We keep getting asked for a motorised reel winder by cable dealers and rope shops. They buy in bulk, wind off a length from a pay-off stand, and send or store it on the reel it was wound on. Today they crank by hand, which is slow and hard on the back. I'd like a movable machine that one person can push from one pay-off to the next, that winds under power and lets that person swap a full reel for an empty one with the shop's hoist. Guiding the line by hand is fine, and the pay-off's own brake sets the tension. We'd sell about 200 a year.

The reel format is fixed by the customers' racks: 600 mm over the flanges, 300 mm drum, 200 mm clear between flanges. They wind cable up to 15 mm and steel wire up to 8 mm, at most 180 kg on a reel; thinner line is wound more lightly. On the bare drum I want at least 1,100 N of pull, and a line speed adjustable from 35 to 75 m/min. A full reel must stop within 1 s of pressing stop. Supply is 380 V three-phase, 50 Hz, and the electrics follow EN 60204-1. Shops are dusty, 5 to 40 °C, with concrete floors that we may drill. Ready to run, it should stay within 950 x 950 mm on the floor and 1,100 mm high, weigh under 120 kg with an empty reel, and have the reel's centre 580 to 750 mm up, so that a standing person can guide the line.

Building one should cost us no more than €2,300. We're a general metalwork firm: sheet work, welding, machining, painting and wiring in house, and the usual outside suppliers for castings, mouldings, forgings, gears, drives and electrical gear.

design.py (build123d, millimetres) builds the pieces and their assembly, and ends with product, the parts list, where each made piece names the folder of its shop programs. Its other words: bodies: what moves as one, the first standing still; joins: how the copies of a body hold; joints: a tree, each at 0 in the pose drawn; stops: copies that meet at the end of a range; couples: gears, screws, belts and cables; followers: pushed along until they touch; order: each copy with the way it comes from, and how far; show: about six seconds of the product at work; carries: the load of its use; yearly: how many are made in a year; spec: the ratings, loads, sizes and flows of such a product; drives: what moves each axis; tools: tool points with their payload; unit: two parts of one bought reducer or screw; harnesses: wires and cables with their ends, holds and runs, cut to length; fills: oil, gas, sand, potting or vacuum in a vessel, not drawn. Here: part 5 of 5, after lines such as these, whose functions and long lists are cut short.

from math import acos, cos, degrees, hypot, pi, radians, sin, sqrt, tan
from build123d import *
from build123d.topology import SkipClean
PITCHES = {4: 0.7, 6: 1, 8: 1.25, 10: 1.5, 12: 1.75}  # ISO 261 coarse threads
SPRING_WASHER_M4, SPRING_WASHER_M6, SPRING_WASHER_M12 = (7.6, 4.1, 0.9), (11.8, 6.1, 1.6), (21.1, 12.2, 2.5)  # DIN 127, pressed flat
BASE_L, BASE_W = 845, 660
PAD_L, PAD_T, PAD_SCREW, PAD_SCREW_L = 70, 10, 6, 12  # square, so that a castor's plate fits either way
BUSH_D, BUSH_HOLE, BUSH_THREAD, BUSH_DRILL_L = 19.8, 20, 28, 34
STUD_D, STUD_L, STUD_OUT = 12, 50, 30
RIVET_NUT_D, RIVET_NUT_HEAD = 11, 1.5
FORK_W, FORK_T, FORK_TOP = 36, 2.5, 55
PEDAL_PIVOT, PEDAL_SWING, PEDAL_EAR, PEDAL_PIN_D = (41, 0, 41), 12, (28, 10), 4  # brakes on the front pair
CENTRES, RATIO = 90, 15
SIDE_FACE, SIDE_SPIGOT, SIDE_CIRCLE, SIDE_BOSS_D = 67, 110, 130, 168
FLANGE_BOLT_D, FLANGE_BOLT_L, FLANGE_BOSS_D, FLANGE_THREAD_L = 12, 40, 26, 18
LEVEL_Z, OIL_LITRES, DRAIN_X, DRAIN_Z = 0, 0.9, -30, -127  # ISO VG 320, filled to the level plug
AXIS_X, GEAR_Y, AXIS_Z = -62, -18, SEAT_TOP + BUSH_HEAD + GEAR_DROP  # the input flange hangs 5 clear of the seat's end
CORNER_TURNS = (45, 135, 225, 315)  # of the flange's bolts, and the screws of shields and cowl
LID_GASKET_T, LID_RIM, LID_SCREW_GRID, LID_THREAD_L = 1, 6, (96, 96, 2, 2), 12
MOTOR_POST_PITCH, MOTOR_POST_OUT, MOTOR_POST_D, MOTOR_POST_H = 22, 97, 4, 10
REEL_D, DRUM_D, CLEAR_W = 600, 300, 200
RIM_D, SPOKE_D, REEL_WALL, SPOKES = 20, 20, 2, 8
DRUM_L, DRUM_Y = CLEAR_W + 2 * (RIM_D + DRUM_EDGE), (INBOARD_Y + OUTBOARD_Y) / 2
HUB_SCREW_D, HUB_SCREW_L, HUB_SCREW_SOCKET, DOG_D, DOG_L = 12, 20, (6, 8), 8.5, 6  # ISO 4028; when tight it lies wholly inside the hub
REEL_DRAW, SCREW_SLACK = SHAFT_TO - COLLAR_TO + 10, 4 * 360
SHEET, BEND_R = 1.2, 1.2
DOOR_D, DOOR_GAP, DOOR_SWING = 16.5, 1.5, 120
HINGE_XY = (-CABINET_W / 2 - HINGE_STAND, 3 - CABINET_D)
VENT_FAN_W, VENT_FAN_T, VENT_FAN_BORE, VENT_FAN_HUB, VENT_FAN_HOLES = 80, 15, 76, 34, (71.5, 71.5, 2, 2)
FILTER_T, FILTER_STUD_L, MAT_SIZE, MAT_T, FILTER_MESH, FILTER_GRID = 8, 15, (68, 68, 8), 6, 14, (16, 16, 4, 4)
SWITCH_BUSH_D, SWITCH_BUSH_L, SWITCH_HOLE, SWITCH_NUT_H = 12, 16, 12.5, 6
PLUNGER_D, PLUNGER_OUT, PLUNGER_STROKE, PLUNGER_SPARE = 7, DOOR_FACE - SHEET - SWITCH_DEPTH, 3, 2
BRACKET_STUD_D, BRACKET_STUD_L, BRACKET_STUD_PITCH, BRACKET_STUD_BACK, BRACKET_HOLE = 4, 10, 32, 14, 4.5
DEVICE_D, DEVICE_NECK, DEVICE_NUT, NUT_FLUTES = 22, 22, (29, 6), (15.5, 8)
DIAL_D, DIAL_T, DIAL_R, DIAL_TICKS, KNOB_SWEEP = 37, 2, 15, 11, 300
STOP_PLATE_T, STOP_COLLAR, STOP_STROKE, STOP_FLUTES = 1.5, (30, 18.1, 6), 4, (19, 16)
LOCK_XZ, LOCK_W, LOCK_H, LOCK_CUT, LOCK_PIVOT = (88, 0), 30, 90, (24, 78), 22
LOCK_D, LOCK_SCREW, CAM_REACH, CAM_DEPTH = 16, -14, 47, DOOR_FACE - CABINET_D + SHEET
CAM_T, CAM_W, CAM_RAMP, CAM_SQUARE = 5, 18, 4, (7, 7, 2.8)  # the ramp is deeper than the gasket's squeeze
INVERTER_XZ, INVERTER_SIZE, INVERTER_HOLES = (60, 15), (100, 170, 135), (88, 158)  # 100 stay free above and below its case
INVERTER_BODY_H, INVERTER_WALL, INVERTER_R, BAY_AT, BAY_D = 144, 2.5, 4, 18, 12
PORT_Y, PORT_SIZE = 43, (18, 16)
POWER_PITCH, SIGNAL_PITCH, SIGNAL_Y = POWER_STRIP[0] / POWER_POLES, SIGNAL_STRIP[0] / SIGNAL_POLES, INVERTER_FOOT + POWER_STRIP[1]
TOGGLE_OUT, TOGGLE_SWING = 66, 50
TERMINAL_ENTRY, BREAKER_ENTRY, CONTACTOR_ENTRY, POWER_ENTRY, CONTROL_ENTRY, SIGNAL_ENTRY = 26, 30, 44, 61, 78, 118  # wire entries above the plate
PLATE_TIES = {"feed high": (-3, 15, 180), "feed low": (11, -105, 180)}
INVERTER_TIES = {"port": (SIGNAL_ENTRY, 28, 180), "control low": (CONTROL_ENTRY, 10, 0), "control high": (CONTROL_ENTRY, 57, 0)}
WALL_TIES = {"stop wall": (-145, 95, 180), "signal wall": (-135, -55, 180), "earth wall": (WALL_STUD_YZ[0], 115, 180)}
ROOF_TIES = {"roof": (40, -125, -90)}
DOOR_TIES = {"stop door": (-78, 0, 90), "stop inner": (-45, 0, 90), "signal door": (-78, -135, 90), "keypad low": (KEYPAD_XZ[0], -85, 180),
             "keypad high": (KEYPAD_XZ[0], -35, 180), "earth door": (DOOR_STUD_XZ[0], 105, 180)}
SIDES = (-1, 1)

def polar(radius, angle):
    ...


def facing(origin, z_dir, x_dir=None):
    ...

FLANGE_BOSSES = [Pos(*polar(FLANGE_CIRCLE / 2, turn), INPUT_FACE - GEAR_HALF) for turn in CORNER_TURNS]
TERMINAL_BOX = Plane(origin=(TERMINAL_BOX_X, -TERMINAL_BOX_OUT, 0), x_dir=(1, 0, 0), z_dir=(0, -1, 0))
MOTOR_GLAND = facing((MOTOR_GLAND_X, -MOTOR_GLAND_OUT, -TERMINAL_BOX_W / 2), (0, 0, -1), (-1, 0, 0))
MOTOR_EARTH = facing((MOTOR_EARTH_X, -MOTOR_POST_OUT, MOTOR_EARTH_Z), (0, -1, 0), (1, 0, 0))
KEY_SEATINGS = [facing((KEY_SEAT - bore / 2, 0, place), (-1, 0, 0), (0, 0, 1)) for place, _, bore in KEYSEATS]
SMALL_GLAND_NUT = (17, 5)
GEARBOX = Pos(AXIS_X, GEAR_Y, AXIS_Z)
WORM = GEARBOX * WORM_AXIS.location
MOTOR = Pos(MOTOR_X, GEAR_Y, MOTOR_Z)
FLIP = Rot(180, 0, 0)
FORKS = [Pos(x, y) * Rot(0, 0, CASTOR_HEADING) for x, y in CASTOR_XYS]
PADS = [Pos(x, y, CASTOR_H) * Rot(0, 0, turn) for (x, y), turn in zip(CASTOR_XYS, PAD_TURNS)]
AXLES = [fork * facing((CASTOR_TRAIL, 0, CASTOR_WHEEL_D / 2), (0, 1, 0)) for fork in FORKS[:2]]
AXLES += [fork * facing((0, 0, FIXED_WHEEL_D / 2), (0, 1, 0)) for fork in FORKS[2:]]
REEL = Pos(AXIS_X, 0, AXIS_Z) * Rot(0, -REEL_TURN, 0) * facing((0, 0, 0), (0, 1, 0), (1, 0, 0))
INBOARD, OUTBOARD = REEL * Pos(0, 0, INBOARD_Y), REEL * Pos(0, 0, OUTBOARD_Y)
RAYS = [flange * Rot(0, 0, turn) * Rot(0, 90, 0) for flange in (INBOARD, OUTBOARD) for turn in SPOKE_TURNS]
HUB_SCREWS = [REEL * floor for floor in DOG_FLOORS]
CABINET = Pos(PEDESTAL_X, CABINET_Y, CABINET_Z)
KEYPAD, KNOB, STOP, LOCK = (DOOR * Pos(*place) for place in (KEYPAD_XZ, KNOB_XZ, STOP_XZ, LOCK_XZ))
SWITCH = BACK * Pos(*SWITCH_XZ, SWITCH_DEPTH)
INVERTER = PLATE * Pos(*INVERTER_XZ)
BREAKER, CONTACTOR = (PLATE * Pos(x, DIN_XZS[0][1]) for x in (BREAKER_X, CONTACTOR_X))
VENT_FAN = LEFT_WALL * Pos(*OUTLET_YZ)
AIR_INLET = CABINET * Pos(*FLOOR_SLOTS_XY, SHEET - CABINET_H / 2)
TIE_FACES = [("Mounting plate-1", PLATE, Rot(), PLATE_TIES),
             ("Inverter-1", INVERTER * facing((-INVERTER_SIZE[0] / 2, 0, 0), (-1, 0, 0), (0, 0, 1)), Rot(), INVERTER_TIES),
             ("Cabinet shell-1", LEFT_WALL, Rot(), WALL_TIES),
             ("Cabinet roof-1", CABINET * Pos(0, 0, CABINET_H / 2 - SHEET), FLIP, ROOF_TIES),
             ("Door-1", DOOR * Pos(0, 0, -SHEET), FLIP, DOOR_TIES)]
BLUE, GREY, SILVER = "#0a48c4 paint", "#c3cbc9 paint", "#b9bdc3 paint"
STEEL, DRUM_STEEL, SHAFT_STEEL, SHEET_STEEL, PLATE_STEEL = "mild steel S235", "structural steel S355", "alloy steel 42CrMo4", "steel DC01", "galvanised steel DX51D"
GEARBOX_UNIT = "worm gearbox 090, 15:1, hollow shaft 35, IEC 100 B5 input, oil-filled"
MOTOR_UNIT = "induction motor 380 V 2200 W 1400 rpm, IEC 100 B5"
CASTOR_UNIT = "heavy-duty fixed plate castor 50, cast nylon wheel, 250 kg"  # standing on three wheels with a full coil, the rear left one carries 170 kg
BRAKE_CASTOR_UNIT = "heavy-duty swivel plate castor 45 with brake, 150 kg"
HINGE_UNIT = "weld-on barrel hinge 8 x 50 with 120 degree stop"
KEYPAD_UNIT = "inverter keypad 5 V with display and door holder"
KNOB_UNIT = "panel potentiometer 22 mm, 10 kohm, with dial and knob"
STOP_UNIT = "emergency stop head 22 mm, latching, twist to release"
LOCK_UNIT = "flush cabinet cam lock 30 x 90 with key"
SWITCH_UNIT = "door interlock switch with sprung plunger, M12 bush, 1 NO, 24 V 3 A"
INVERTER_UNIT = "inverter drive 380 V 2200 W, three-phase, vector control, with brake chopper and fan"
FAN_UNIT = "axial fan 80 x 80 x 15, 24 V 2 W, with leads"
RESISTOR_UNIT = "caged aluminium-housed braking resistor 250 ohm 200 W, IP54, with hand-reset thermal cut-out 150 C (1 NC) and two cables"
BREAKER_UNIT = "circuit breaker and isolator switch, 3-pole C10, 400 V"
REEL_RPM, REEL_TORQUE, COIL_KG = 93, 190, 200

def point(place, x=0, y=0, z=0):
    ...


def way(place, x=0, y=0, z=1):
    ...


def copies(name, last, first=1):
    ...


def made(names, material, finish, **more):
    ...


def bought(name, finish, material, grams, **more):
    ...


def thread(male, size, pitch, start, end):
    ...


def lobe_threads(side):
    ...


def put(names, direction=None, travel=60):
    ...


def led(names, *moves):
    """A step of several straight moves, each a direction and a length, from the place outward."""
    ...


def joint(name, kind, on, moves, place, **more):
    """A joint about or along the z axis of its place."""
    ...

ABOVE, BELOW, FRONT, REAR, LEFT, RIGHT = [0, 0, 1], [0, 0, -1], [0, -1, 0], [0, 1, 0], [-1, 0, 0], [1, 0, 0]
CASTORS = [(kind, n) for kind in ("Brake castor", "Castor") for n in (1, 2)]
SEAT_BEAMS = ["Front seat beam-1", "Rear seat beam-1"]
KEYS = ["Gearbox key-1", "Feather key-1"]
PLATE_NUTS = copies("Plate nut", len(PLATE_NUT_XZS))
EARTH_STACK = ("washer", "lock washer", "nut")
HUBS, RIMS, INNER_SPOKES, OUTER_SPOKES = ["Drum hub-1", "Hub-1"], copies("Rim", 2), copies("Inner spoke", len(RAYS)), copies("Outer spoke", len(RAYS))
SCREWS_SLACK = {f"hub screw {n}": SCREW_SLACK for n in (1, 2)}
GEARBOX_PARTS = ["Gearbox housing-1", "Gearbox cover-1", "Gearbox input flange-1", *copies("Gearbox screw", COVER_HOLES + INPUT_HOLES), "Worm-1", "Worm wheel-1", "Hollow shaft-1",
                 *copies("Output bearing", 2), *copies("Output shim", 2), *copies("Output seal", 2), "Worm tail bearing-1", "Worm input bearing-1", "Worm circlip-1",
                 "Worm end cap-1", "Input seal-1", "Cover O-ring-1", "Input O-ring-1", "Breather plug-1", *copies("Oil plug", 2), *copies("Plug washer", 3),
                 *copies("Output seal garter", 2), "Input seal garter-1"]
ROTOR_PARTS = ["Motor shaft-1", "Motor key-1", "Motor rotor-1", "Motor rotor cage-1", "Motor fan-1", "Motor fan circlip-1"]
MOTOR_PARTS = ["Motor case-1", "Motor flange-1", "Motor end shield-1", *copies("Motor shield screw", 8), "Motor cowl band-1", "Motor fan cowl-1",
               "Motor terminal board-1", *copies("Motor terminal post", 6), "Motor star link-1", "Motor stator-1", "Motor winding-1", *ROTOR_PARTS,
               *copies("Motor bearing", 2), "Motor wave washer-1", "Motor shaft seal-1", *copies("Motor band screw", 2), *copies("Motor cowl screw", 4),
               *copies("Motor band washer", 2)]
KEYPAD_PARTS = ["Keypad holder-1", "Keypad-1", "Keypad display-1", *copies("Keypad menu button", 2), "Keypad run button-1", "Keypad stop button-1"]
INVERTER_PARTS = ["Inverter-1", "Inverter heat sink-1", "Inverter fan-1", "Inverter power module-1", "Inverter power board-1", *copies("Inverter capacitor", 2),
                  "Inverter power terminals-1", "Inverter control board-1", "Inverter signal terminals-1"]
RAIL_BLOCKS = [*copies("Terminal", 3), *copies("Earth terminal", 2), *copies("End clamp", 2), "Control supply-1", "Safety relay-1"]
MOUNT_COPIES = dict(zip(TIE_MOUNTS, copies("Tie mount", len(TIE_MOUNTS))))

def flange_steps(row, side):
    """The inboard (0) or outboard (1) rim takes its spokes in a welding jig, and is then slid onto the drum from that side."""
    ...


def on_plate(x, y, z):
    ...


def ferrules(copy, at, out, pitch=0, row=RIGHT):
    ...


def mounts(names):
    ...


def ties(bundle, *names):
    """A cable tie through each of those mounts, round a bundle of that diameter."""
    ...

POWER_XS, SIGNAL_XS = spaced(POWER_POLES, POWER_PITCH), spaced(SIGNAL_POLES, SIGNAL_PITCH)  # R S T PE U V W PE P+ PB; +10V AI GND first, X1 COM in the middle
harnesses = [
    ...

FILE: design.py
    {"name": "Signal", "after": MOUNT_COPIES["roof"],
     "ends": {"input": ferrules("Inverter signal terminals-1", point(INVERTER, SIGNAL_XS[1], SIGNAL_Y, SIGNAL_ENTRY), BELOW, SIGNAL_PITCH),
              "socket": {"on": "Inverter control board-1", "by": "RJ45", "at": point(INVERTER, 0, PORT_Y, INVERTER_SIZE[2] - BAY_D), "out": FRONT, "row": RIGHT},
              "knob": ferrules("Potentiometer-1", point(KNOB, 0, -6, -30), BELOW, 5),
              "keypad": {"on": "Keypad-1", "by": "RJ45", "at": point(KEYPAD, z=-18), "out": REAR, "row": RIGHT}},
     "holds": {"fork": {"at": on_plate(-45, -40, 120), "along": LEFT}, **ties(4, "port", "keypad low", "keypad high"), **ties(9, "signal wall", "signal door")},
     "runs": [["socket", 150, on_plate(30, 85, 168), on_plate(-2, 75, 130), "port", 115, "fork"], ["input", 150, on_plate(10, -93, 124), "fork"],
              {"via": ["fork", 106, "signal wall", 235, on_plate(-112, -140, 145), on_plate(-112, -152, 185), "signal door"], "cover": "spiral"},
              ["signal door", 92, "knob"], ["signal door", 86, "keypad low", 50, "keypad high", 143, on_plate(-22, 12, 175), on_plate(-22, 45, 150), "keypad"]],
     "cables": [{"kind": "3x0.25 screened cable", "d": 4.2, "from": "input", "to": "knob",
                 "cores": [["+10V", "1", "1", "brown", 0.001], ["AI", "2", "2", "green", 0.001], ["GND", "3", "3", "white", 0.001]]},
                {"kind": "Cat6 slim patch cable", "d": 3.8, "from": "socket", "to": "keypad", "amps": 0.1}]},
]

product = {
    "name": "Motorised cable reel winder",
    "yearly": 200,
    "pieces": {
        **made(["Base beam", "Base rail", "Front post", "Rear post", "Front seat beam", "Rear seat beam", "Seat tie", "Tube cap", "Anchor pad"], STEEL, BLUE),
        **made(["Seat bush"], STEEL, BLUE, threads=[thread(False, STUD_D, PITCHES[STUD_D], [0, 0, 0], [0, 0, -BUSH_THREAD])]),
        **made(["Drum hub", "Hub", "Hub tube", "Rim", "Shaft cap"], STEEL, BLUE),
        **made(["Inner spoke", "Outer spoke", "Drum shell"], DRUM_STEEL, BLUE),
        **made(["Reel shaft"], SHAFT_STEEL, "steel"),
        **made(["Cabinet shell", "Cabinet roof", "Cabinet floor", "Door"], SHEET_STEEL, GREY),
        **made(["Door gasket"], "foam", "black foam"),
        **made(["Mounting plate", "Switch bracket"], PLATE_STEEL, "zinc steel"),

        "Brake castor plate": bought(BRAKE_CASTOR_UNIT, "zinc steel", "steel", 110),
        "Brake castor fork": bought(BRAKE_CASTOR_UNIT, "zinc steel", "steel", 150),
        "Brake castor wheel": bought(BRAKE_CASTOR_UNIT, "#ddd6bd plastic", "PA6", 50),
        "Brake castor pedal": bought(BRAKE_CASTOR_UNIT, "zinc steel", "steel", 35),
        "Castor plate": bought(CASTOR_UNIT, "zinc steel", "steel", 60),
        "Castor fork": bought(CASTOR_UNIT, "zinc steel", "steel", 150),
        "Castor wheel": bought(CASTOR_UNIT, "#ddd6bd plastic", "PA6 cast", 55),

        # The gearbox weighs 13 kg with its oil.
        "Gearbox housing": bought(GEARBOX_UNIT, SILVER, "aluminium A380", 4600, threads=lobe_threads(-1)),
        "Gearbox cover": bought(GEARBOX_UNIT, SILVER, "aluminium A380", 900, threads=lobe_threads(1)),
        "Gearbox input flange": bought(GEARBOX_UNIT, SILVER, "aluminium A380", 1100, threads=[
            thread(False, FLANGE_BOLT_D, PITCHES[FLANGE_BOLT_D], point(boss), point(boss, z=-FLANGE_THREAD_L)) for boss in FLANGE_BOSSES]),
        "Gearbox screw": bought(GEARBOX_UNIT, "zinc steel", "steel", 7),
        "Oil plug": bought(GEARBOX_UNIT, "zinc steel", "steel", 20),
        "Breather plug": bought(GEARBOX_UNIT, "zinc steel", "steel", 18),
        "Plug washer": bought(GEARBOX_UNIT, "aluminium", "aluminium 1050-H14", 0.5),
        "Worm": bought(GEARBOX_UNIT, "steel", "case-hardening steel 20MnCr5", 1200),
        "Worm wheel": bought(GEARBOX_UNIT, "bronze", "bronze CuSn12", 1400),
        "Hollow shaft": bought(GEARBOX_UNIT, "steel", "ductile iron", 1850),
        "Output bearing": bought(GEARBOX_UNIT, "steel", "bearing steel 100Cr6", 450),
        "Output shim": bought(GEARBOX_UNIT, "steel", "steel DC01", 5),
        "Output seal": bought(GEARBOX_UNIT, "black rubber", "rubber NBR", 30),
        "Worm tail bearing": bought(GEARBOX_UNIT, "steel", "bearing steel 100Cr6", 150),
        "Worm input bearing": bought(GEARBOX_UNIT, "steel", "bearing steel 100Cr6", 270),
        "Worm end cap": bought(GEARBOX_UNIT, "black rubber", "rubber NBR", 15),
        "Worm circlip": bought(GEARBOX_UNIT, "blackened steel", "spring steel", 10),
        "Cover O-ring": bought(GEARBOX_UNIT, "black rubber", "rubber NBR", 2),
        "Input O-ring": bought(GEARBOX_UNIT, "black rubber", "rubber NBR", 1),
        "Input seal": bought(GEARBOX_UNIT, "black rubber", "rubber NBR", 15),
        "Output seal garter": bought(GEARBOX_UNIT, "steel", "spring steel", 1),
        "Input seal garter": bought(GEARBOX_UNIT, "steel", "spring steel", 1),

        # The motor weighs 21 kg.
        "Motor case": bought(MOTOR_UNIT, SILVER, "aluminium A380", 2400, threads=[
            thread(False, 16, 1.5, point(MOTOR_GLAND), point(MOTOR_GLAND, z=-6)), thread(True, 4, 0.7, point(MOTOR_EARTH), point(MOTOR_EARTH, z=MOTOR_POST_H)),
            *[thread(False, 4, 0.7, point(TERMINAL_BOX.location * place), point(TERMINAL_BOX.location * place, z=-LID_THREAD_L)) for place in GridLocations(*LID_SCREW_GRID)]]),
        "Motor flange": bought(MOTOR_UNIT, SILVER, "aluminium A380", 1900),
        "Motor end shield": bought(MOTOR_UNIT, SILVER, "aluminium A380", 450),
        "Motor cowl band": bought(MOTOR_UNIT, SILVER, "aluminium A380", 200),
        "Motor fan cowl": bought(MOTOR_UNIT, "black plastic", "PP", 100),
        "Motor terminal lid": bought(MOTOR_UNIT, SILVER, "aluminium A380", 180),
        "Motor lid gasket": bought(MOTOR_UNIT, "black rubber", "rubber NBR", 4),
        "Motor terminal board": bought(MOTOR_UNIT, "#3a2a20 plastic", "bakelite", 35),
        "Motor terminal post": bought(MOTOR_UNIT, "brass", "brass C360", 2, threads=[thread(True, 4, 0.7, [0, 0, 0], [0, 0, MOTOR_POST_H])]),
        "Motor star link": bought(MOTOR_UNIT, "brass", "brass C260", 3),
        "Motor terminal nut": {"bought": "ISO4032 M4", "finish": "brass"},
        "Motor stator": bought(MOTOR_UNIT, "steel", "electrical steel M400-50A", 6400),
        "Motor winding": bought(MOTOR_UNIT, "copper", "copper winding", 2300),
        "Motor rotor": bought(MOTOR_UNIT, "steel", "electrical steel M400-50A", 3650),
        "Motor rotor cage": bought(MOTOR_UNIT, "aluminium", "aluminium 1350", 550),
        "Motor shaft": bought(MOTOR_UNIT, "steel", "steel C45", 2300),
        "Motor fan": bought(MOTOR_UNIT, "black plastic", "PP", 70),
        "Motor bearing": bought(MOTOR_UNIT, "steel", "bearing steel 100Cr6", 200),
        "Motor key": bought(MOTOR_UNIT, "steel", "steel C45", 21),
        "Motor fan circlip": bought(MOTOR_UNIT, "blackened steel", "spring steel", 3),
        "Motor shaft seal": bought(MOTOR_UNIT, "black rubber", "rubber NBR", 6),
        "Motor wave washer": bought(MOTOR_UNIT, "blackened steel", "spring steel", 3),
        "Motor shield screw": bought(MOTOR_UNIT, "zinc steel", "steel", 7),
        "Motor band screw": bought(MOTOR_UNIT, "zinc steel", "steel", 5),
        "Motor band washer": bought(MOTOR_UNIT, "zinc steel", "steel", 3),
        "Motor cowl screw": bought(MOTOR_UNIT, "brass", "steel", 2),
        "Motor lid screw": {"bought": "ISO7045 M4x16"},

        "Hinge pin half": bought(HINGE_UNIT, GREY, STEEL, 14),
        "Hinge socket half": bought(HINGE_UNIT, GREY, STEEL, 14),
        "Hinge pin": bought("grooved drive pin 5 x 40 with head, for the barrel hinge", "zinc steel", "steel", 7),
        "Keypad holder": bought(KEYPAD_UNIT, "black plastic", "ABS V0", 45),
        "Keypad": bought(KEYPAD_UNIT, "#d5d7da plastic", "ABS V0", 70),
        "Keypad display": bought(KEYPAD_UNIT, "#1c1214 plastic", "PC", 5),
        "Keypad menu button": bought(KEYPAD_UNIT, "black rubber", "silicone", 0.3),
        "Keypad run button": bought(KEYPAD_UNIT, "#14705a plastic", "silicone", 0.3),
        "Keypad stop button": bought(KEYPAD_UNIT, "#d21f1f plastic", "silicone", 0.3),
        "Potentiometer": bought(KNOB_UNIT, "black plastic", "PA6 V0", 30, threads=[thread(True, DEVICE_D, 1, [0, 0, 0], [0, 0, -DEVICE_NECK])]),
        "Speed knob": bought(KNOB_UNIT, "black plastic", "ABS", 8),
        "Knob cap": bought(KNOB_UNIT, "aluminium", "aluminium 5052-H32", 1),
        "Stop switch": bought(STOP_UNIT, "black plastic", "PA6 V0", 25, threads=[thread(True, DEVICE_D, 1, [0, 0, 0], [0, 0, -DEVICE_NECK])]),

        "Stop collar": bought(STOP_UNIT, "chrome", "aluminium 6061-T6", 7),
        "Stop contact block": bought("contact block for the stop switch, 1 NC, 24 V 3 A", "black plastic", "PA6 V0", 25),
        "Device nut": bought("ring nut M22 x 1", "black plastic", "PA6", 2, threads=[thread(False, DEVICE_D, 1, [0, 0, 0], [0, 0, DEVICE_NUT[1]])]),
        "Stop button": bought(STOP_UNIT, "#d21f1f plastic", "PC", 12),
        "Lock housing": bought(LOCK_UNIT, "chrome", "zinc", 95, threads=[thread(False, 4, 0.7, [0, LOCK_SCREW, -LOCK_D], [0, LOCK_SCREW, 9 - LOCK_D])]),
        "Lock handle": bought(LOCK_UNIT, "chrome", "zinc", 30, threads=[thread(False, 4, 0.7, [0, 0, -CAM_DEPTH - CAM_SQUARE[2]], [0, 0, 7 - CAM_DEPTH])]),
        "Lock cylinder": bought(LOCK_UNIT, "black paint", "zinc", 15),
        "Lock cam": bought("lock cam 47 mm, square 7", "zinc steel", "steel", 34),
        "Lock bracket": bought("clamping bracket for the cam lock", "zinc steel", "steel", 22),
        "Door switch": bought(SWITCH_UNIT, "black plastic", "PBT-GF30 V0", 36, threads=[thread(True, SWITCH_BUSH_D, 1, [0, 0, 0], [0, 0, SWITCH_BUSH_L])]),
        "Door switch plunger": bought(SWITCH_UNIT, "steel", "stainless steel 303", 6),
        "Bracket stud": bought("weld stud M4 x 10", "copper", STEEL, 1, threads=[
            thread(True, BRACKET_STUD_D, PITCHES[BRACKET_STUD_D], [0, 0, 0], [0, 0, BRACKET_STUD_L])]),
        "Tie mount": bought("self-adhesive cable tie mount 20 x 20", "white plastic", "PA6", 1),
        "Motor gland": bought("right-angle cable gland M16 x 1.5", "black plastic", "PA6", 8, threads=[thread(True, 16, 1.5, [0, 0, 0], [0, 0, -6])]),

        # The inverter weighs 1.6 kg.
        "Inverter": bought(INVERTER_UNIT, "dark grey plastic", "PC-ABS V0", 190),
        "Inverter heat sink": bought(INVERTER_UNIT, "aluminium", "aluminium 6063-T6", 730),
        "Inverter fan": bought(INVERTER_UNIT, "black plastic", "PBT-GF30 V0", 25),
        "Inverter power module": bought(INVERTER_UNIT, "white plastic", "PBT-GF30 V0", 60),
        "Inverter power board": bought(INVERTER_UNIT, "green plastic", "FR4", 260),
        "Inverter capacitor": bought(INVERTER_UNIT, "black plastic", "aluminium 1050-H14", 70),
        "Inverter power terminals": bought(INVERTER_UNIT, "black plastic", "PA6 V0", 85),
        "Inverter control board": bought(INVERTER_UNIT, "green plastic", "FR4", 90),
        "Inverter signal terminals": bought(INVERTER_UNIT, "green plastic", "PA6 V0", 20),

        "Cabinet fan": bought(FAN_UNIT, "black plastic", "PBT-GF30 V0", 38),
        "Cabinet fan impeller": bought(FAN_UNIT, "black plastic", "PBT-GF30 V0", 22),
        "Fan guard": bought("wire finger guard 80", "chrome", "steel", 16),
        "Filter frame": bought("filter frame for an 80 fan", "black plastic", "ABS V0", 20),
        "Filter mat": bought("air filter mat G3, 68 x 68 x 6", "white felt", "felt", 1),  # open polyester fleece, drawn solid
        "Outlet hood": bought("hooded outlet filter housing for an 80 fan, IP54", "light grey plastic", "ABS V0", 70),
        "Outlet filter mat": bought("air filter mat G3, 86 x 86 x 6", "white felt", "felt", 1.5),
        "DIN rail": bought("DIN rail 35 x 7.5 x 110", "zinc steel", "steel", 38),
        "Breaker": bought(BREAKER_UNIT, "white plastic", "PA6 V0", 320),
        "Breaker toggle": bought(BREAKER_UNIT, "blue plastic", "PA6 V0", 6),
        "Contactor": bought("contactor 3-pole 400 V 9 A with 1 NC mirror contact, coil 24 V DC", "light grey plastic", "PA6 V0", 400),
        "Control supply": bought("rail power supply 380 V to 24 V DC, 24 W, double-insulated, with input fuse", "#2d4f86 plastic", "PC V0", 190),
        "Safety relay": bought("safety relay 24 V DC with one instant and one off-delayed output, 22.5 wide", "#e6c21c plastic", "PA6 V0", 150),
        "Braking resistor": bought(RESISTOR_UNIT, "aluminium", "aluminium 6063-T6", 400),
        "Resistor cage": bought(RESISTOR_UNIT, "zinc steel", PLATE_STEEL, 250),
        "Terminal": bought("rail terminal block 6 mm2, 800 V", "grey plastic", "PA6 V0", 14),
        "Earth terminal": bought("rail earth terminal block 6 mm2", "#7fae2a plastic", "PA6 V0", 22),
        "End clamp": bought("end clamp for the 35 rail", "grey plastic", "PA6 V0", 9),
        "Wire duct": bought("slotted wiring duct 30 x 50 x 110", "grey plastic", "PVC", 17),
        "Duct lid": bought("lid for wiring duct 30 x 110", "grey plastic", "PVC", 8),
        "Gland": {"bought": "GLAND M16", "finish": "black plastic"},
        "Gland nut": bought("gland lock nut M16 x 1.5", "black plastic", "PA6", 2, threads=[thread(False, 16, 1.5, [0, 0, 0], [0, 0, 5])]),
        "Small gland": {"bought": "GLAND M12", "finish": "black plastic"},
        "Small gland nut": bought("gland lock nut M12 x 1.5", "black plastic", "PA6", 1, threads=[thread(False, 12, 1.5, [0, 0, 0], [0, 0, SMALL_GLAND_NUT[1]])]),
        "Earth stud": bought("flanged weld stud M6 x 14", "copper", STEEL, 5, threads=[thread(True, 6, 1, [0, 0, 2], [0, 0, 14])]),
        "Rivet nut": bought("rivet nut M8, flat head", "zinc steel", "steel", 7, threads=[thread(False, 8, 1.25, [0, 0, RIVET_NUT_HEAD], [0, 0, -15])]),
        "Gearbox key": bought("parallel key DIN 6885 A 10 x 8 x 100", "steel", "steel C45", 61),
        "Hub screw": bought("socket set screw with dog point ISO 4028 M12 x 20, with nylon locking strip", "blackened steel", "steel", 11, threads=[  # tightened to 25 N m
            thread(True, HUB_SCREW_D, PITCHES[HUB_SCREW_D], [0, 0, HUB_SCREW_L], [0, 0, DOG_L])]),
        "Feather key": bought("parallel key DIN 6885 C 12 x 8 x 70", "steel", "steel C45", 49),
        "Castor bolt": bought("hexagon bolt M6 x 12 with captive spring washer", "zinc steel", "steel", 6, threads=[
            thread(True, PAD_SCREW, PITCHES[PAD_SCREW], [0, 0, -SPRING_WASHER_M6[2]], [0, 0, -PAD_SCREW_L])]),
        "Seat lock washer": bought("split lock washer DIN 127 B 12, black", "blackened steel", "spring steel", 4),
        "Earth lock washer": bought("split lock washer DIN 127 B 6", "zinc steel", "spring steel", 1),
        "Cam lock washer": bought("split lock washer DIN 127 B 4", "zinc steel", "spring steel", 0.2),
        "Cap lock washer": bought("serrated lock washer for M10, 16 x 10.5 x 1", "zinc steel", "spring steel", 1),
        "Flange lock washer": bought("split lock washer DIN 127 B 12", "brass", "spring steel", 4),
        "Cabinet washer": bought("toothed contact washer for M8, 16 x 8.4 x 1.6", "zinc steel", "spring steel", 2),

        "Seat stud": {"bought": "ROD M12x50", "finish": "blackened steel"},
        "Seat washer": {"bought": "ISO7089 M12"},
        "Seat nut": {"bought": "ISO4032 M12", "finish": "blackened steel"},
        "Flange bolt": {"bought": "ISO4017 M12x40", "finish": "brass", "material": "steel"},
        "Flange washer": {"bought": "ISO7089 M12"},
        "Cap screw": {"bought": "ISO7380 M10x25", "finish": BLUE},
        "Key screw": {"bought": "ISO7045 M4x10"},
        "Cabinet screw": {"bought": "ISO4762 M8x20"},
        "Standoff": {"bought": "STANDOFF M6x12"},
        "Plate nut": {"bought": "CLINCH M4"},
        "Plate screw": {"bought": "ISO7045 M6x10"},
        "Inverter screw": {"bought": "ISO7045 M4x10"},
        "Outer stud": {"bought": "STUD M4x10"},
        "Hood nut": {"bought": "ISO10511 M4"},
        "Resistor nut": {"bought": "ISO10511 M4"},
        "Rail screw": {"bought": "ISO7045 M4x6"},
        "Lock screw": {"bought": "ISO7045 M4x8"},
        "Duct screw": {"bought": "ISO7045 M4x6"},
        "Bracket nut": {"bought": "ISO10511 M4"},
        "Fan stud": {"bought": "STUD M4x25"},
        "Fan nut": {"bought": "ISO10511 M4"},
        "Filter stud": {"bought": "STUD M4x15"},
        "Filter nut": {"bought": "ISO10511 M4"},
        "Door switch nut": {"bought": "ISO4035 M12x1"},
        "Earth washer": {"bought": "ISO7089 M6"},
        "Earth nut": {"bought": "ISO4032 M6"},
    },
    "bodies": {
        "frame": ["Base beam-1"],
        "shaft": ["Reel shaft-1", "Hollow shaft-1", "Worm wheel-1", *KEYS, "Key screw-1", "Shaft cap-1", "Cap lock washer-1", "Cap screw-1"],
        "rotor": [*ROTOR_PARTS, "Worm-1"],
        "reel": [*HUBS, "Hub tube-1", *INNER_SPOKES, "Drum shell-1", *OUTER_SPOKES, *RIMS],
        **{f"hub screw {n}": [f"Hub screw-{n}"] for n in (1, 2)},
        "door": ["Door-1", "Door gasket-1", *copies("Hinge socket half", 2), *KEYPAD_PARTS, "Potentiometer-1", "Stop switch-1", "Stop collar-1", "Stop contact block-1",
                 *copies("Device nut", 2), "Lock housing-1", "Lock cylinder-1", "Lock bracket-1", "Lock screw-1",
                 "Earth stud-3", "Earth washer-3", "Earth lock washer-3", "Earth nut-3", *mounts(DOOR_TIES)],
        "switch plunger": ["Door switch plunger-1"],
        "impeller": ["Cabinet fan impeller-1"],
        "lock handle": ["Lock handle-1", "Lock cam-1", "Cam lock washer-1", "Lock screw-2"],
        "speed knob": ["Speed knob-1", "Knob cap-1"],
        "stop button": ["Stop button-1"],
        "breaker toggle": ["Breaker toggle-1"],
        **{f"fork {n}": [f"Brake castor fork-{n}"] for n in (1, 2)},
        **{f"wheel {k}": [f"{kind} wheel-{n}"] for k, (kind, n) in enumerate(CASTORS, 1)},
        **{f"pedal {n}": [f"Brake castor pedal-{n}"] for n in (1, 2)},
    },
    "joins": [
        # MIG welds of the frame; their beads aren't drawn
        *[[rail, beam, "weld"] for rail in copies("Base rail", 4) for beam in copies("Base beam", 2)],
        *[[f"Anchor pad-{k + 1}", tube, "weld"] for k in range(4) for tube in (f"Base beam-{k // 2 + 1}", f"Base rail-{(1, 4)[k % 2]}")],
        *[[f"Tube cap-{k + 1}", (copies("Base beam", 2) + SEAT_BEAMS)[k // 2], "weld"] for k in range(8)],
        *[[f"{row} post-{n}", other, "weld"] for row in ("Front", "Rear") for n in (1, 2) for other in (f"Base rail-{n + 1}", f"{row} seat beam-1")],
        *[[tie, beam, "weld"] for tie in copies("Seat tie", 2) for beam in SEAT_BEAMS],
        *[[f"Seat bush-{k + 1}", SEAT_BEAMS[k // 2], "weld"] for k in range(4)],
        *[[f"Rivet nut-{k + 1}", f"Front post-{k // 2 + 1}", "crimp"] for k in range(4)],  # upset behind the wall; the bulge isn't drawn
        # MIG welds of the reel, at the drum all round each spoke with a leg as thick as its wall; their beads aren't drawn
        *[[hub, "Hub tube-1", "weld"] for hub in HUBS],
        *[[spoke, other, "weld"] for k, spoke in enumerate(INNER_SPOKES) for other in (HUBS[k // SPOKES], "Drum shell-1")],
        *[[spoke, other, "weld"] for k, spoke in enumerate(OUTER_SPOKES) for other in (RIMS[k // SPOKES], "Drum shell-1")],
        *[[key, "Reel shaft-1", "press"] for key in KEYS],  # a P9 transition fit; the hollow shaft and the key screw keep them in
        # TIG and stud welds of the cabinet
        ["Cabinet roof-1", "Cabinet shell-1", "weld"],
        ["Cabinet floor-1", "Cabinet shell-1", "weld"],
        *[[half, "Cabinet shell-1", "weld"] for half in copies("Hinge pin half", 2)],
        *[[half, "Door-1", "weld"] for half in copies("Hinge socket half", 2)],
        ["Earth stud-1", "Cabinet floor-1", "weld"],
        ["Earth stud-2", "Cabinet shell-1", "weld"],
        ["Earth stud-3", "Door-1", "weld"],
        *[[stud, "Cabinet roof-1", "weld"] for stud in copies("Bracket stud", 2)],
        # Self-clinching fasteners, drive pins, adhesive backs and catches
        *[[clinched, "Cabinet shell-1", "press"] for clinched in copies("Standoff", 4) + copies("Fan stud", 4) + copies("Outer stud", 4)],
        *[[clinched, "Cabinet floor-1", "press"] for clinched in copies("Filter stud", 4)],
        *[[clinched, "Mounting plate-1", "press"] for clinched in PLATE_NUTS],
        *[[f"Hinge pin-{n}", f"Hinge pin half-{n}", "press"] for n in (1, 2)],
        ["Door gasket-1", "Door-1", "glue"],
        *[[mount, host, "glue"] for host, _, _, places in TIE_FACES for mount in mounts(places)],
        ["Knob cap-1", "Speed knob-1", "glue"],
        ["Stop contact block-1", "Stop switch-1", "snap"],
        ["Keypad holder-1", "Door-1", "snap"],
        ["Breaker-1", "DIN rail-1", "snap"],
        ["Contactor-1", "DIN rail-1", "snap"],
        *[[block, "DIN rail-2", "snap"] for block in RAIL_BLOCKS],  # earth terminals and end clamps are screwed tight on the rail
        ["Duct lid-1", "Wire duct-1", "snap"],
    ],
    "joints": [
        joint("reel", "hinge", "frame", "shaft", REEL * Pos(0, 0, GEAR_Y)),
        joint("rotor", "hinge", "frame", "rotor", WORM),
        *[joint(f"hub screw {n}", "screw", "reel", f"hub screw {n}", place, range=[0, 360 * round(HUB_SCREW_L / PITCHES[HUB_SCREW_D])],
                pitch=PITCHES[HUB_SCREW_D], comes_out=True) for n, place in enumerate(HUB_SCREWS, 1)],
        joint("reel change", "slide", "shaft", "reel", INBOARD, range=[0, REEL_DRAW], after=SCREWS_SLACK, comes_out=True, holds_by=["Hub screw-1", "Reel shaft-1"]),
        joint("door", "hinge", "frame", "door", CABINET * Pos(*HINGE_XY) * FLIP, range=[0, DOOR_SWING], after={"lock": 90}, holds_by="hand"),
        joint("door switch", "slide", "frame", "switch plunger", SWITCH, range=[0, PLUNGER_STROKE]),
        joint("cabinet fan", "hinge", "frame", "impeller", VENT_FAN * Pos(0, 0, VENT_FAN_T / 2) * FLIP),
        # The key frees the handle before it turns, and the stop button is twisted to free it; neither move is a joint
        joint("lock", "hinge", "door", "lock handle", LOCK * Pos(0, LOCK_PIVOT), range=[0, 90], holds_by=["Lock handle-1", "Lock housing-1"]),
        joint("speed knob", "hinge", "door", "speed knob", KNOB * FLIP, range=[-KNOB_SWEEP / 2, KNOB_SWEEP / 2], holds_by=["Speed knob-1", "Potentiometer-1"]),
        joint("stop button", "slide", "door", "stop button", STOP * FLIP, range=[0, STOP_STROKE], holds_by=["Stop button-1", "Stop switch-1"]),
        joint("breaker", "hinge", "frame", "breaker toggle", BREAKER * facing((0, 0, TOGGLE_OUT), (1, 0, 0)), range=[0, TOGGLE_SWING],
              holds_by=["Breaker toggle-1", "Breaker-1"]),
        *[joint(f"swivel {k}", "hinge", "frame", f"fork {k}", fork * Pos(0, 0, FORK_TOP)) for k, fork in enumerate(FORKS[:2], 1)],
        *[joint(f"wheel {k}", "hinge", carrier, f"wheel {k}", axle) for k, (carrier, axle) in enumerate(zip(("fork 1", "fork 2", "frame", "frame"), AXLES), 1)],
        *[joint(f"brake {n}", "hinge", f"fork {n}", f"pedal {n}", FORKS[n - 1] * facing(PEDAL_PIVOT, (0, 1, 0)), range=[0, PEDAL_SWING],
                holds_by=[f"Brake castor pedal-{n}", f"Brake castor fork-{n}"]) for n in (1, 2)],
    ],
    "stops": [
        {"joint": "reel change", "at": 0, "between": ["Drum hub-1", "Reel shaft-1"]},
        *[{"joint": f"hub screw {n}", "at": 0, "between": [f"Hub screw-{n}", "Reel shaft-1"]} for n in (1, 2)],
        {"joint": "door", "at": DOOR_SWING, "between": ["Hinge socket half-1", "Cabinet shell-1"]},
        {"joint": "stop button", "at": STOP_STROKE, "between": ["Stop button-1", "Stop switch-1"]},
        *[{"joint": f"brake {n}", "at": PEDAL_SWING, "between": [f"Brake castor pedal-{n}", f"Brake castor wheel-{n}"]} for n in (1, 2)],
    ],
    "followers": [{"joint": "door switch", "between": ["Door switch plunger-1", "Door-1"], "toward": 1}],
    "couples": [{"follows": "rotor", "drive": "reel", "ratio": RATIO, "between": ["Worm-1", "Worm wheel-1"], "unit": True}],
    # 15 N m at the motor x 15 x 0.85; the inverter gives 150% for a minute.
    "drives": [{"joint": "reel", "by": ["Motor case-1", "Motor shaft-1"], "rated": REEL_TORQUE, "peak": 1.5 * REEL_TORQUE, "speed": 6 * REEL_RPM, "brake": False}],
    "tools": [{"on": "Drum shell-1", "at": point(REEL, z=DRUM_Y), "payload_kg": COIL_KG}],
    "carries": [{"on": ["Drum shell-1"], "newtons": 9.81 * COIL_KG}],
    "fills": [{"in": "Gearbox housing-1", "of": "mineral oil", "litres": OIL_LITRES}],
    "harnesses": harnesses,
    "order": [
        put("Base beam-1"),
        put(copies("Base rail", 4), REAR),
        put("Base beam-2", REAR),
        put(["Tube cap-1", "Tube cap-3"], LEFT),
        put(["Tube cap-2", "Tube cap-4"], RIGHT),
        put(copies("Anchor pad", 4), BELOW),
        put(copies("Front post", 2), ABOVE),
        put(copies("Rear post", 2), ABOVE),
        {"group": "seat", "steps": [
            put(SEAT_BEAMS[0]), put(copies("Seat tie", 2), REAR), put(SEAT_BEAMS[1], REAR), put(copies("Seat bush", 4), ABOVE),
            put(["Tube cap-5", "Tube cap-7"], LEFT), put(["Tube cap-6", "Tube cap-8"], RIGHT)]},
        put("@seat", ABOVE),
        put(copies("Rivet nut", 4), FRONT, 25),
        *[put([f"{kind} {part}-{n}" for part in ("plate", "fork", "wheel", "pedal")[:3 if kind == "Castor" else 4]], BELOW) for kind, n in CASTORS],
        *[led(copies("Castor bolt", 4 * k + first + 1, 4 * k + first), (BELOW, 10.5), (way(pad, side, 0, 0), 100))
          for k, pad in enumerate(PADS) for first, side in zip((1, 3), SIDES)],
        put(copies("Seat stud", 4), ABOVE),
        {"group": "drive", "steps": [
            put(GEARBOX_PARTS), put(MOTOR_PARTS, RIGHT, 80), put("Motor gland-1", BELOW, 100),
            *[led(f"Flange {part}-{k}", (RIGHT, FLANGE_BOLT_L + 1), (way(WORM, *polar(1, turn), 0), 150))
              for part in ("washer", "lock washer", "bolt") for k, turn in enumerate(CORNER_TURNS, 1)]]},
        put("@drive", ABOVE, 200),
        *[led(copies(name, last, last - 1), (ABOVE, lift), (side, 60))
          for name, lift in (("Seat washer", 20), ("Seat lock washer", 18), ("Seat nut", 15)) for last, side in ((2, FRONT), (4, REAR))],
        {"group": "shaft", "steps": [put("Reel shaft-1"), *[put(parts, way(REEL * KEY_SEATINGS[0]), 20) for parts in (KEYS, "Key screw-1")]]},
        put("@shaft", REAR, 160),
        put("Shaft cap-1", FRONT, 20),
        put("Cap lock washer-1", FRONT, 20),
        put("Cap screw-1", FRONT, 35),
        {"group": "reel", "steps": [
            put("Drum hub-1"), put("Hub tube-1", REAR), put("Hub-1", REAR), *[put(spoke, way(ray), 20) for spoke, ray in zip(INNER_SPOKES, RAYS)],
            put("Drum shell-1", REAR, REEL_DRAW), *flange_steps(0, FRONT), *flange_steps(1, REAR)]},
        put("@reel", REAR, REEL_DRAW),
        put(copies("Hub screw", 2), way(HUB_SCREWS[0]), 30),
        {"group": "cabinet", "steps": [
            put("Cabinet shell-1"), put("Cabinet roof-1", ABOVE), put("Cabinet floor-1", BELOW), put(copies("Hinge pin half", 2), LEFT), put("Earth stud-1", ABOVE, 20),
            put("Earth stud-2", RIGHT, 20), put(copies("Bracket stud", 2), BELOW, 20), put(copies("Fan stud", 4), LEFT, 30), put(copies("Standoff", 4), REAR, 20),
            put(copies("Filter stud", 4), BELOW, 20), put(copies("Outer stud", 2), RIGHT, 20), put(copies("Outer stud", 4, 3), FRONT, 20),
            put(copies("Gland", 2), BELOW, 20), put(copies("Gland nut", 2), ABOVE, 20), put(copies("Small gland", 2), BELOW, 20), put(copies("Small gland nut", 2), ABOVE, 20),
            put("Outlet filter mat-1", LEFT), put("Outlet hood-1", LEFT), put(copies("Hood nut", 2), LEFT),
            put(["Braking resistor-1", "Resistor cage-1"], REAR), put(copies("Resistor nut", 2), REAR)]},
        put("@cabinet", FRONT, 300),
        *[led(copies(name, last, last - 1), (FRONT, 30), (side, 20), (FRONT, 220)) for name in ("Cabinet washer", "Cabinet screw") for last, side in ((2, RIGHT), (4, LEFT))],
        *[led(parts, (RIGHT, 40), (FRONT, 200)) for parts in (["Cabinet fan-1", "Cabinet fan impeller-1"], "Fan guard-1", copies("Fan nut", 4))],
        *[led(parts, (ABOVE, 30), (FRONT, 160)) for parts in ("Filter mat-1", "Filter frame-1", copies("Filter nut", 4))],
        {"group": "switchgear", "steps": [
            put("Mounting plate-1"), put(PLATE_NUTS, REAR), put(copies("DIN rail", 2), FRONT), put(copies("Rail screw", 4), FRONT), put(mounts(PLATE_TIES), FRONT),
            put(INVERTER_PARTS, FRONT), put(copies("Inverter screw", 4), FRONT, 150), put(mounts(INVERTER_TIES), LEFT),
            put(["Breaker-1", "Breaker toggle-1"], FRONT), put("Contactor-1", FRONT), *[put(block, FRONT) for block in RAIL_BLOCKS],
            put("Wire duct-1", FRONT), put(copies("Duct screw", 2), FRONT)]},
        put("@switchgear", FRONT, 260),
        put(copies("Plate screw", 4), FRONT, 20),
        *[led(f"Earth {part}-1", (ABOVE, 30), (FRONT, 160)) for part in EARTH_STACK],
        put("Duct lid-1", FRONT, 200),
        put(copies("Motor terminal nut", 7), FRONT),
        put(["Motor lid gasket-1", "Motor terminal lid-1"], FRONT),
        put(copies("Motor lid screw", 4), FRONT),
        {"group": "door switch", "steps": [put("Switch bracket-1"), put(["Door switch-1", "Door switch plunger-1"], REAR), put("Door switch nut-1", FRONT)]},
        led("@door switch", (BELOW, 30), (FRONT, 60)),
        led(copies("Bracket nut", 2), (BELOW, 75), (FRONT, 60)),
        led(mounts(WALL_TIES), (RIGHT, 30), (FRONT, 120)),
        led(mounts(ROOF_TIES), (BELOW, 30), (FRONT, 120)),
        *[led(f"Earth {part}-2", (RIGHT, 30), (FRONT, 80)) for part in EARTH_STACK],
        {"group": "door", "steps": [
            put("Door-1"), put(copies("Hinge socket half", 2), LEFT), put("Earth stud-3", REAR), put("Door gasket-1", REAR), put(KEYPAD_PARTS, FRONT),
            put(["Potentiometer-1", "Speed knob-1", "Knob cap-1"], FRONT), put(["Stop switch-1", "Stop collar-1", "Stop button-1"], FRONT),
            put(copies("Device nut", 2), REAR), put("Stop contact block-1", REAR), put(["Lock housing-1", "Lock cylinder-1", "Lock handle-1"], FRONT),
            put(["Lock bracket-1", "Lock cam-1"], REAR), put("Cam lock washer-1", REAR), put(copies("Lock screw", 2), REAR), put(mounts(DOOR_TIES), REAR),
            *[put(f"Earth {part}-3", REAR) for part in EARTH_STACK]]},
        led("@door", (LEFT, 11), (FRONT, 80)),
        put(copies("Hinge pin", 2), ABOVE),
    ],
    "show": [
        {"move": {"speed knob": KNOB_SWEEP / 2}, "seconds": 0.5},
        {"move": {"reel": 1080}, "seconds": 3, "steady": True},
        {"move": {"stop button": STOP_STROKE}, "seconds": 0.3},
        {"move": {**SCREWS_SLACK, "lock": 90}, "seconds": 0.5},
        {"move": {"reel change": 70, "door": 100}, "seconds": 1.5},
    ],
    "spec": {
        "size": [BASE_L, 821, AXIS_Z + REEL_D / 2],
        "grams": 106000,
        "volts": 380,
        "watts": 2200,
        "flows": [{"of": "air", "in": point(AIR_INLET, z=FILTER_T + MAT_T), "out": point(VENT_FAN, (VENT_FAN_BORE + VENT_FAN_HUB) / 4, 0, -SHEET / 2)}],  # from mat to mat
        "loads": [{"joint": "reel", "newton_metres": REEL_TORQUE}],
        "mates": [
            ["Motor flange-1", "IEC 100 B5 motor", point(MOTOR), RIGHT],
            ["Gearbox input flange-1", "IEC 100 B5 input"],
            ["Hollow shaft-1", "worm box 090", point(GEARBOX, y=SIDE_FACE), REAR],
            ["Reel shaft-1", "keyed shaft 35"],
            ["Drum hub-1", "keyed hub 40"],
            *[["Door-1", "22 hole", point(device), way(device)] for device in (KNOB, STOP)],
        ],
    },
}
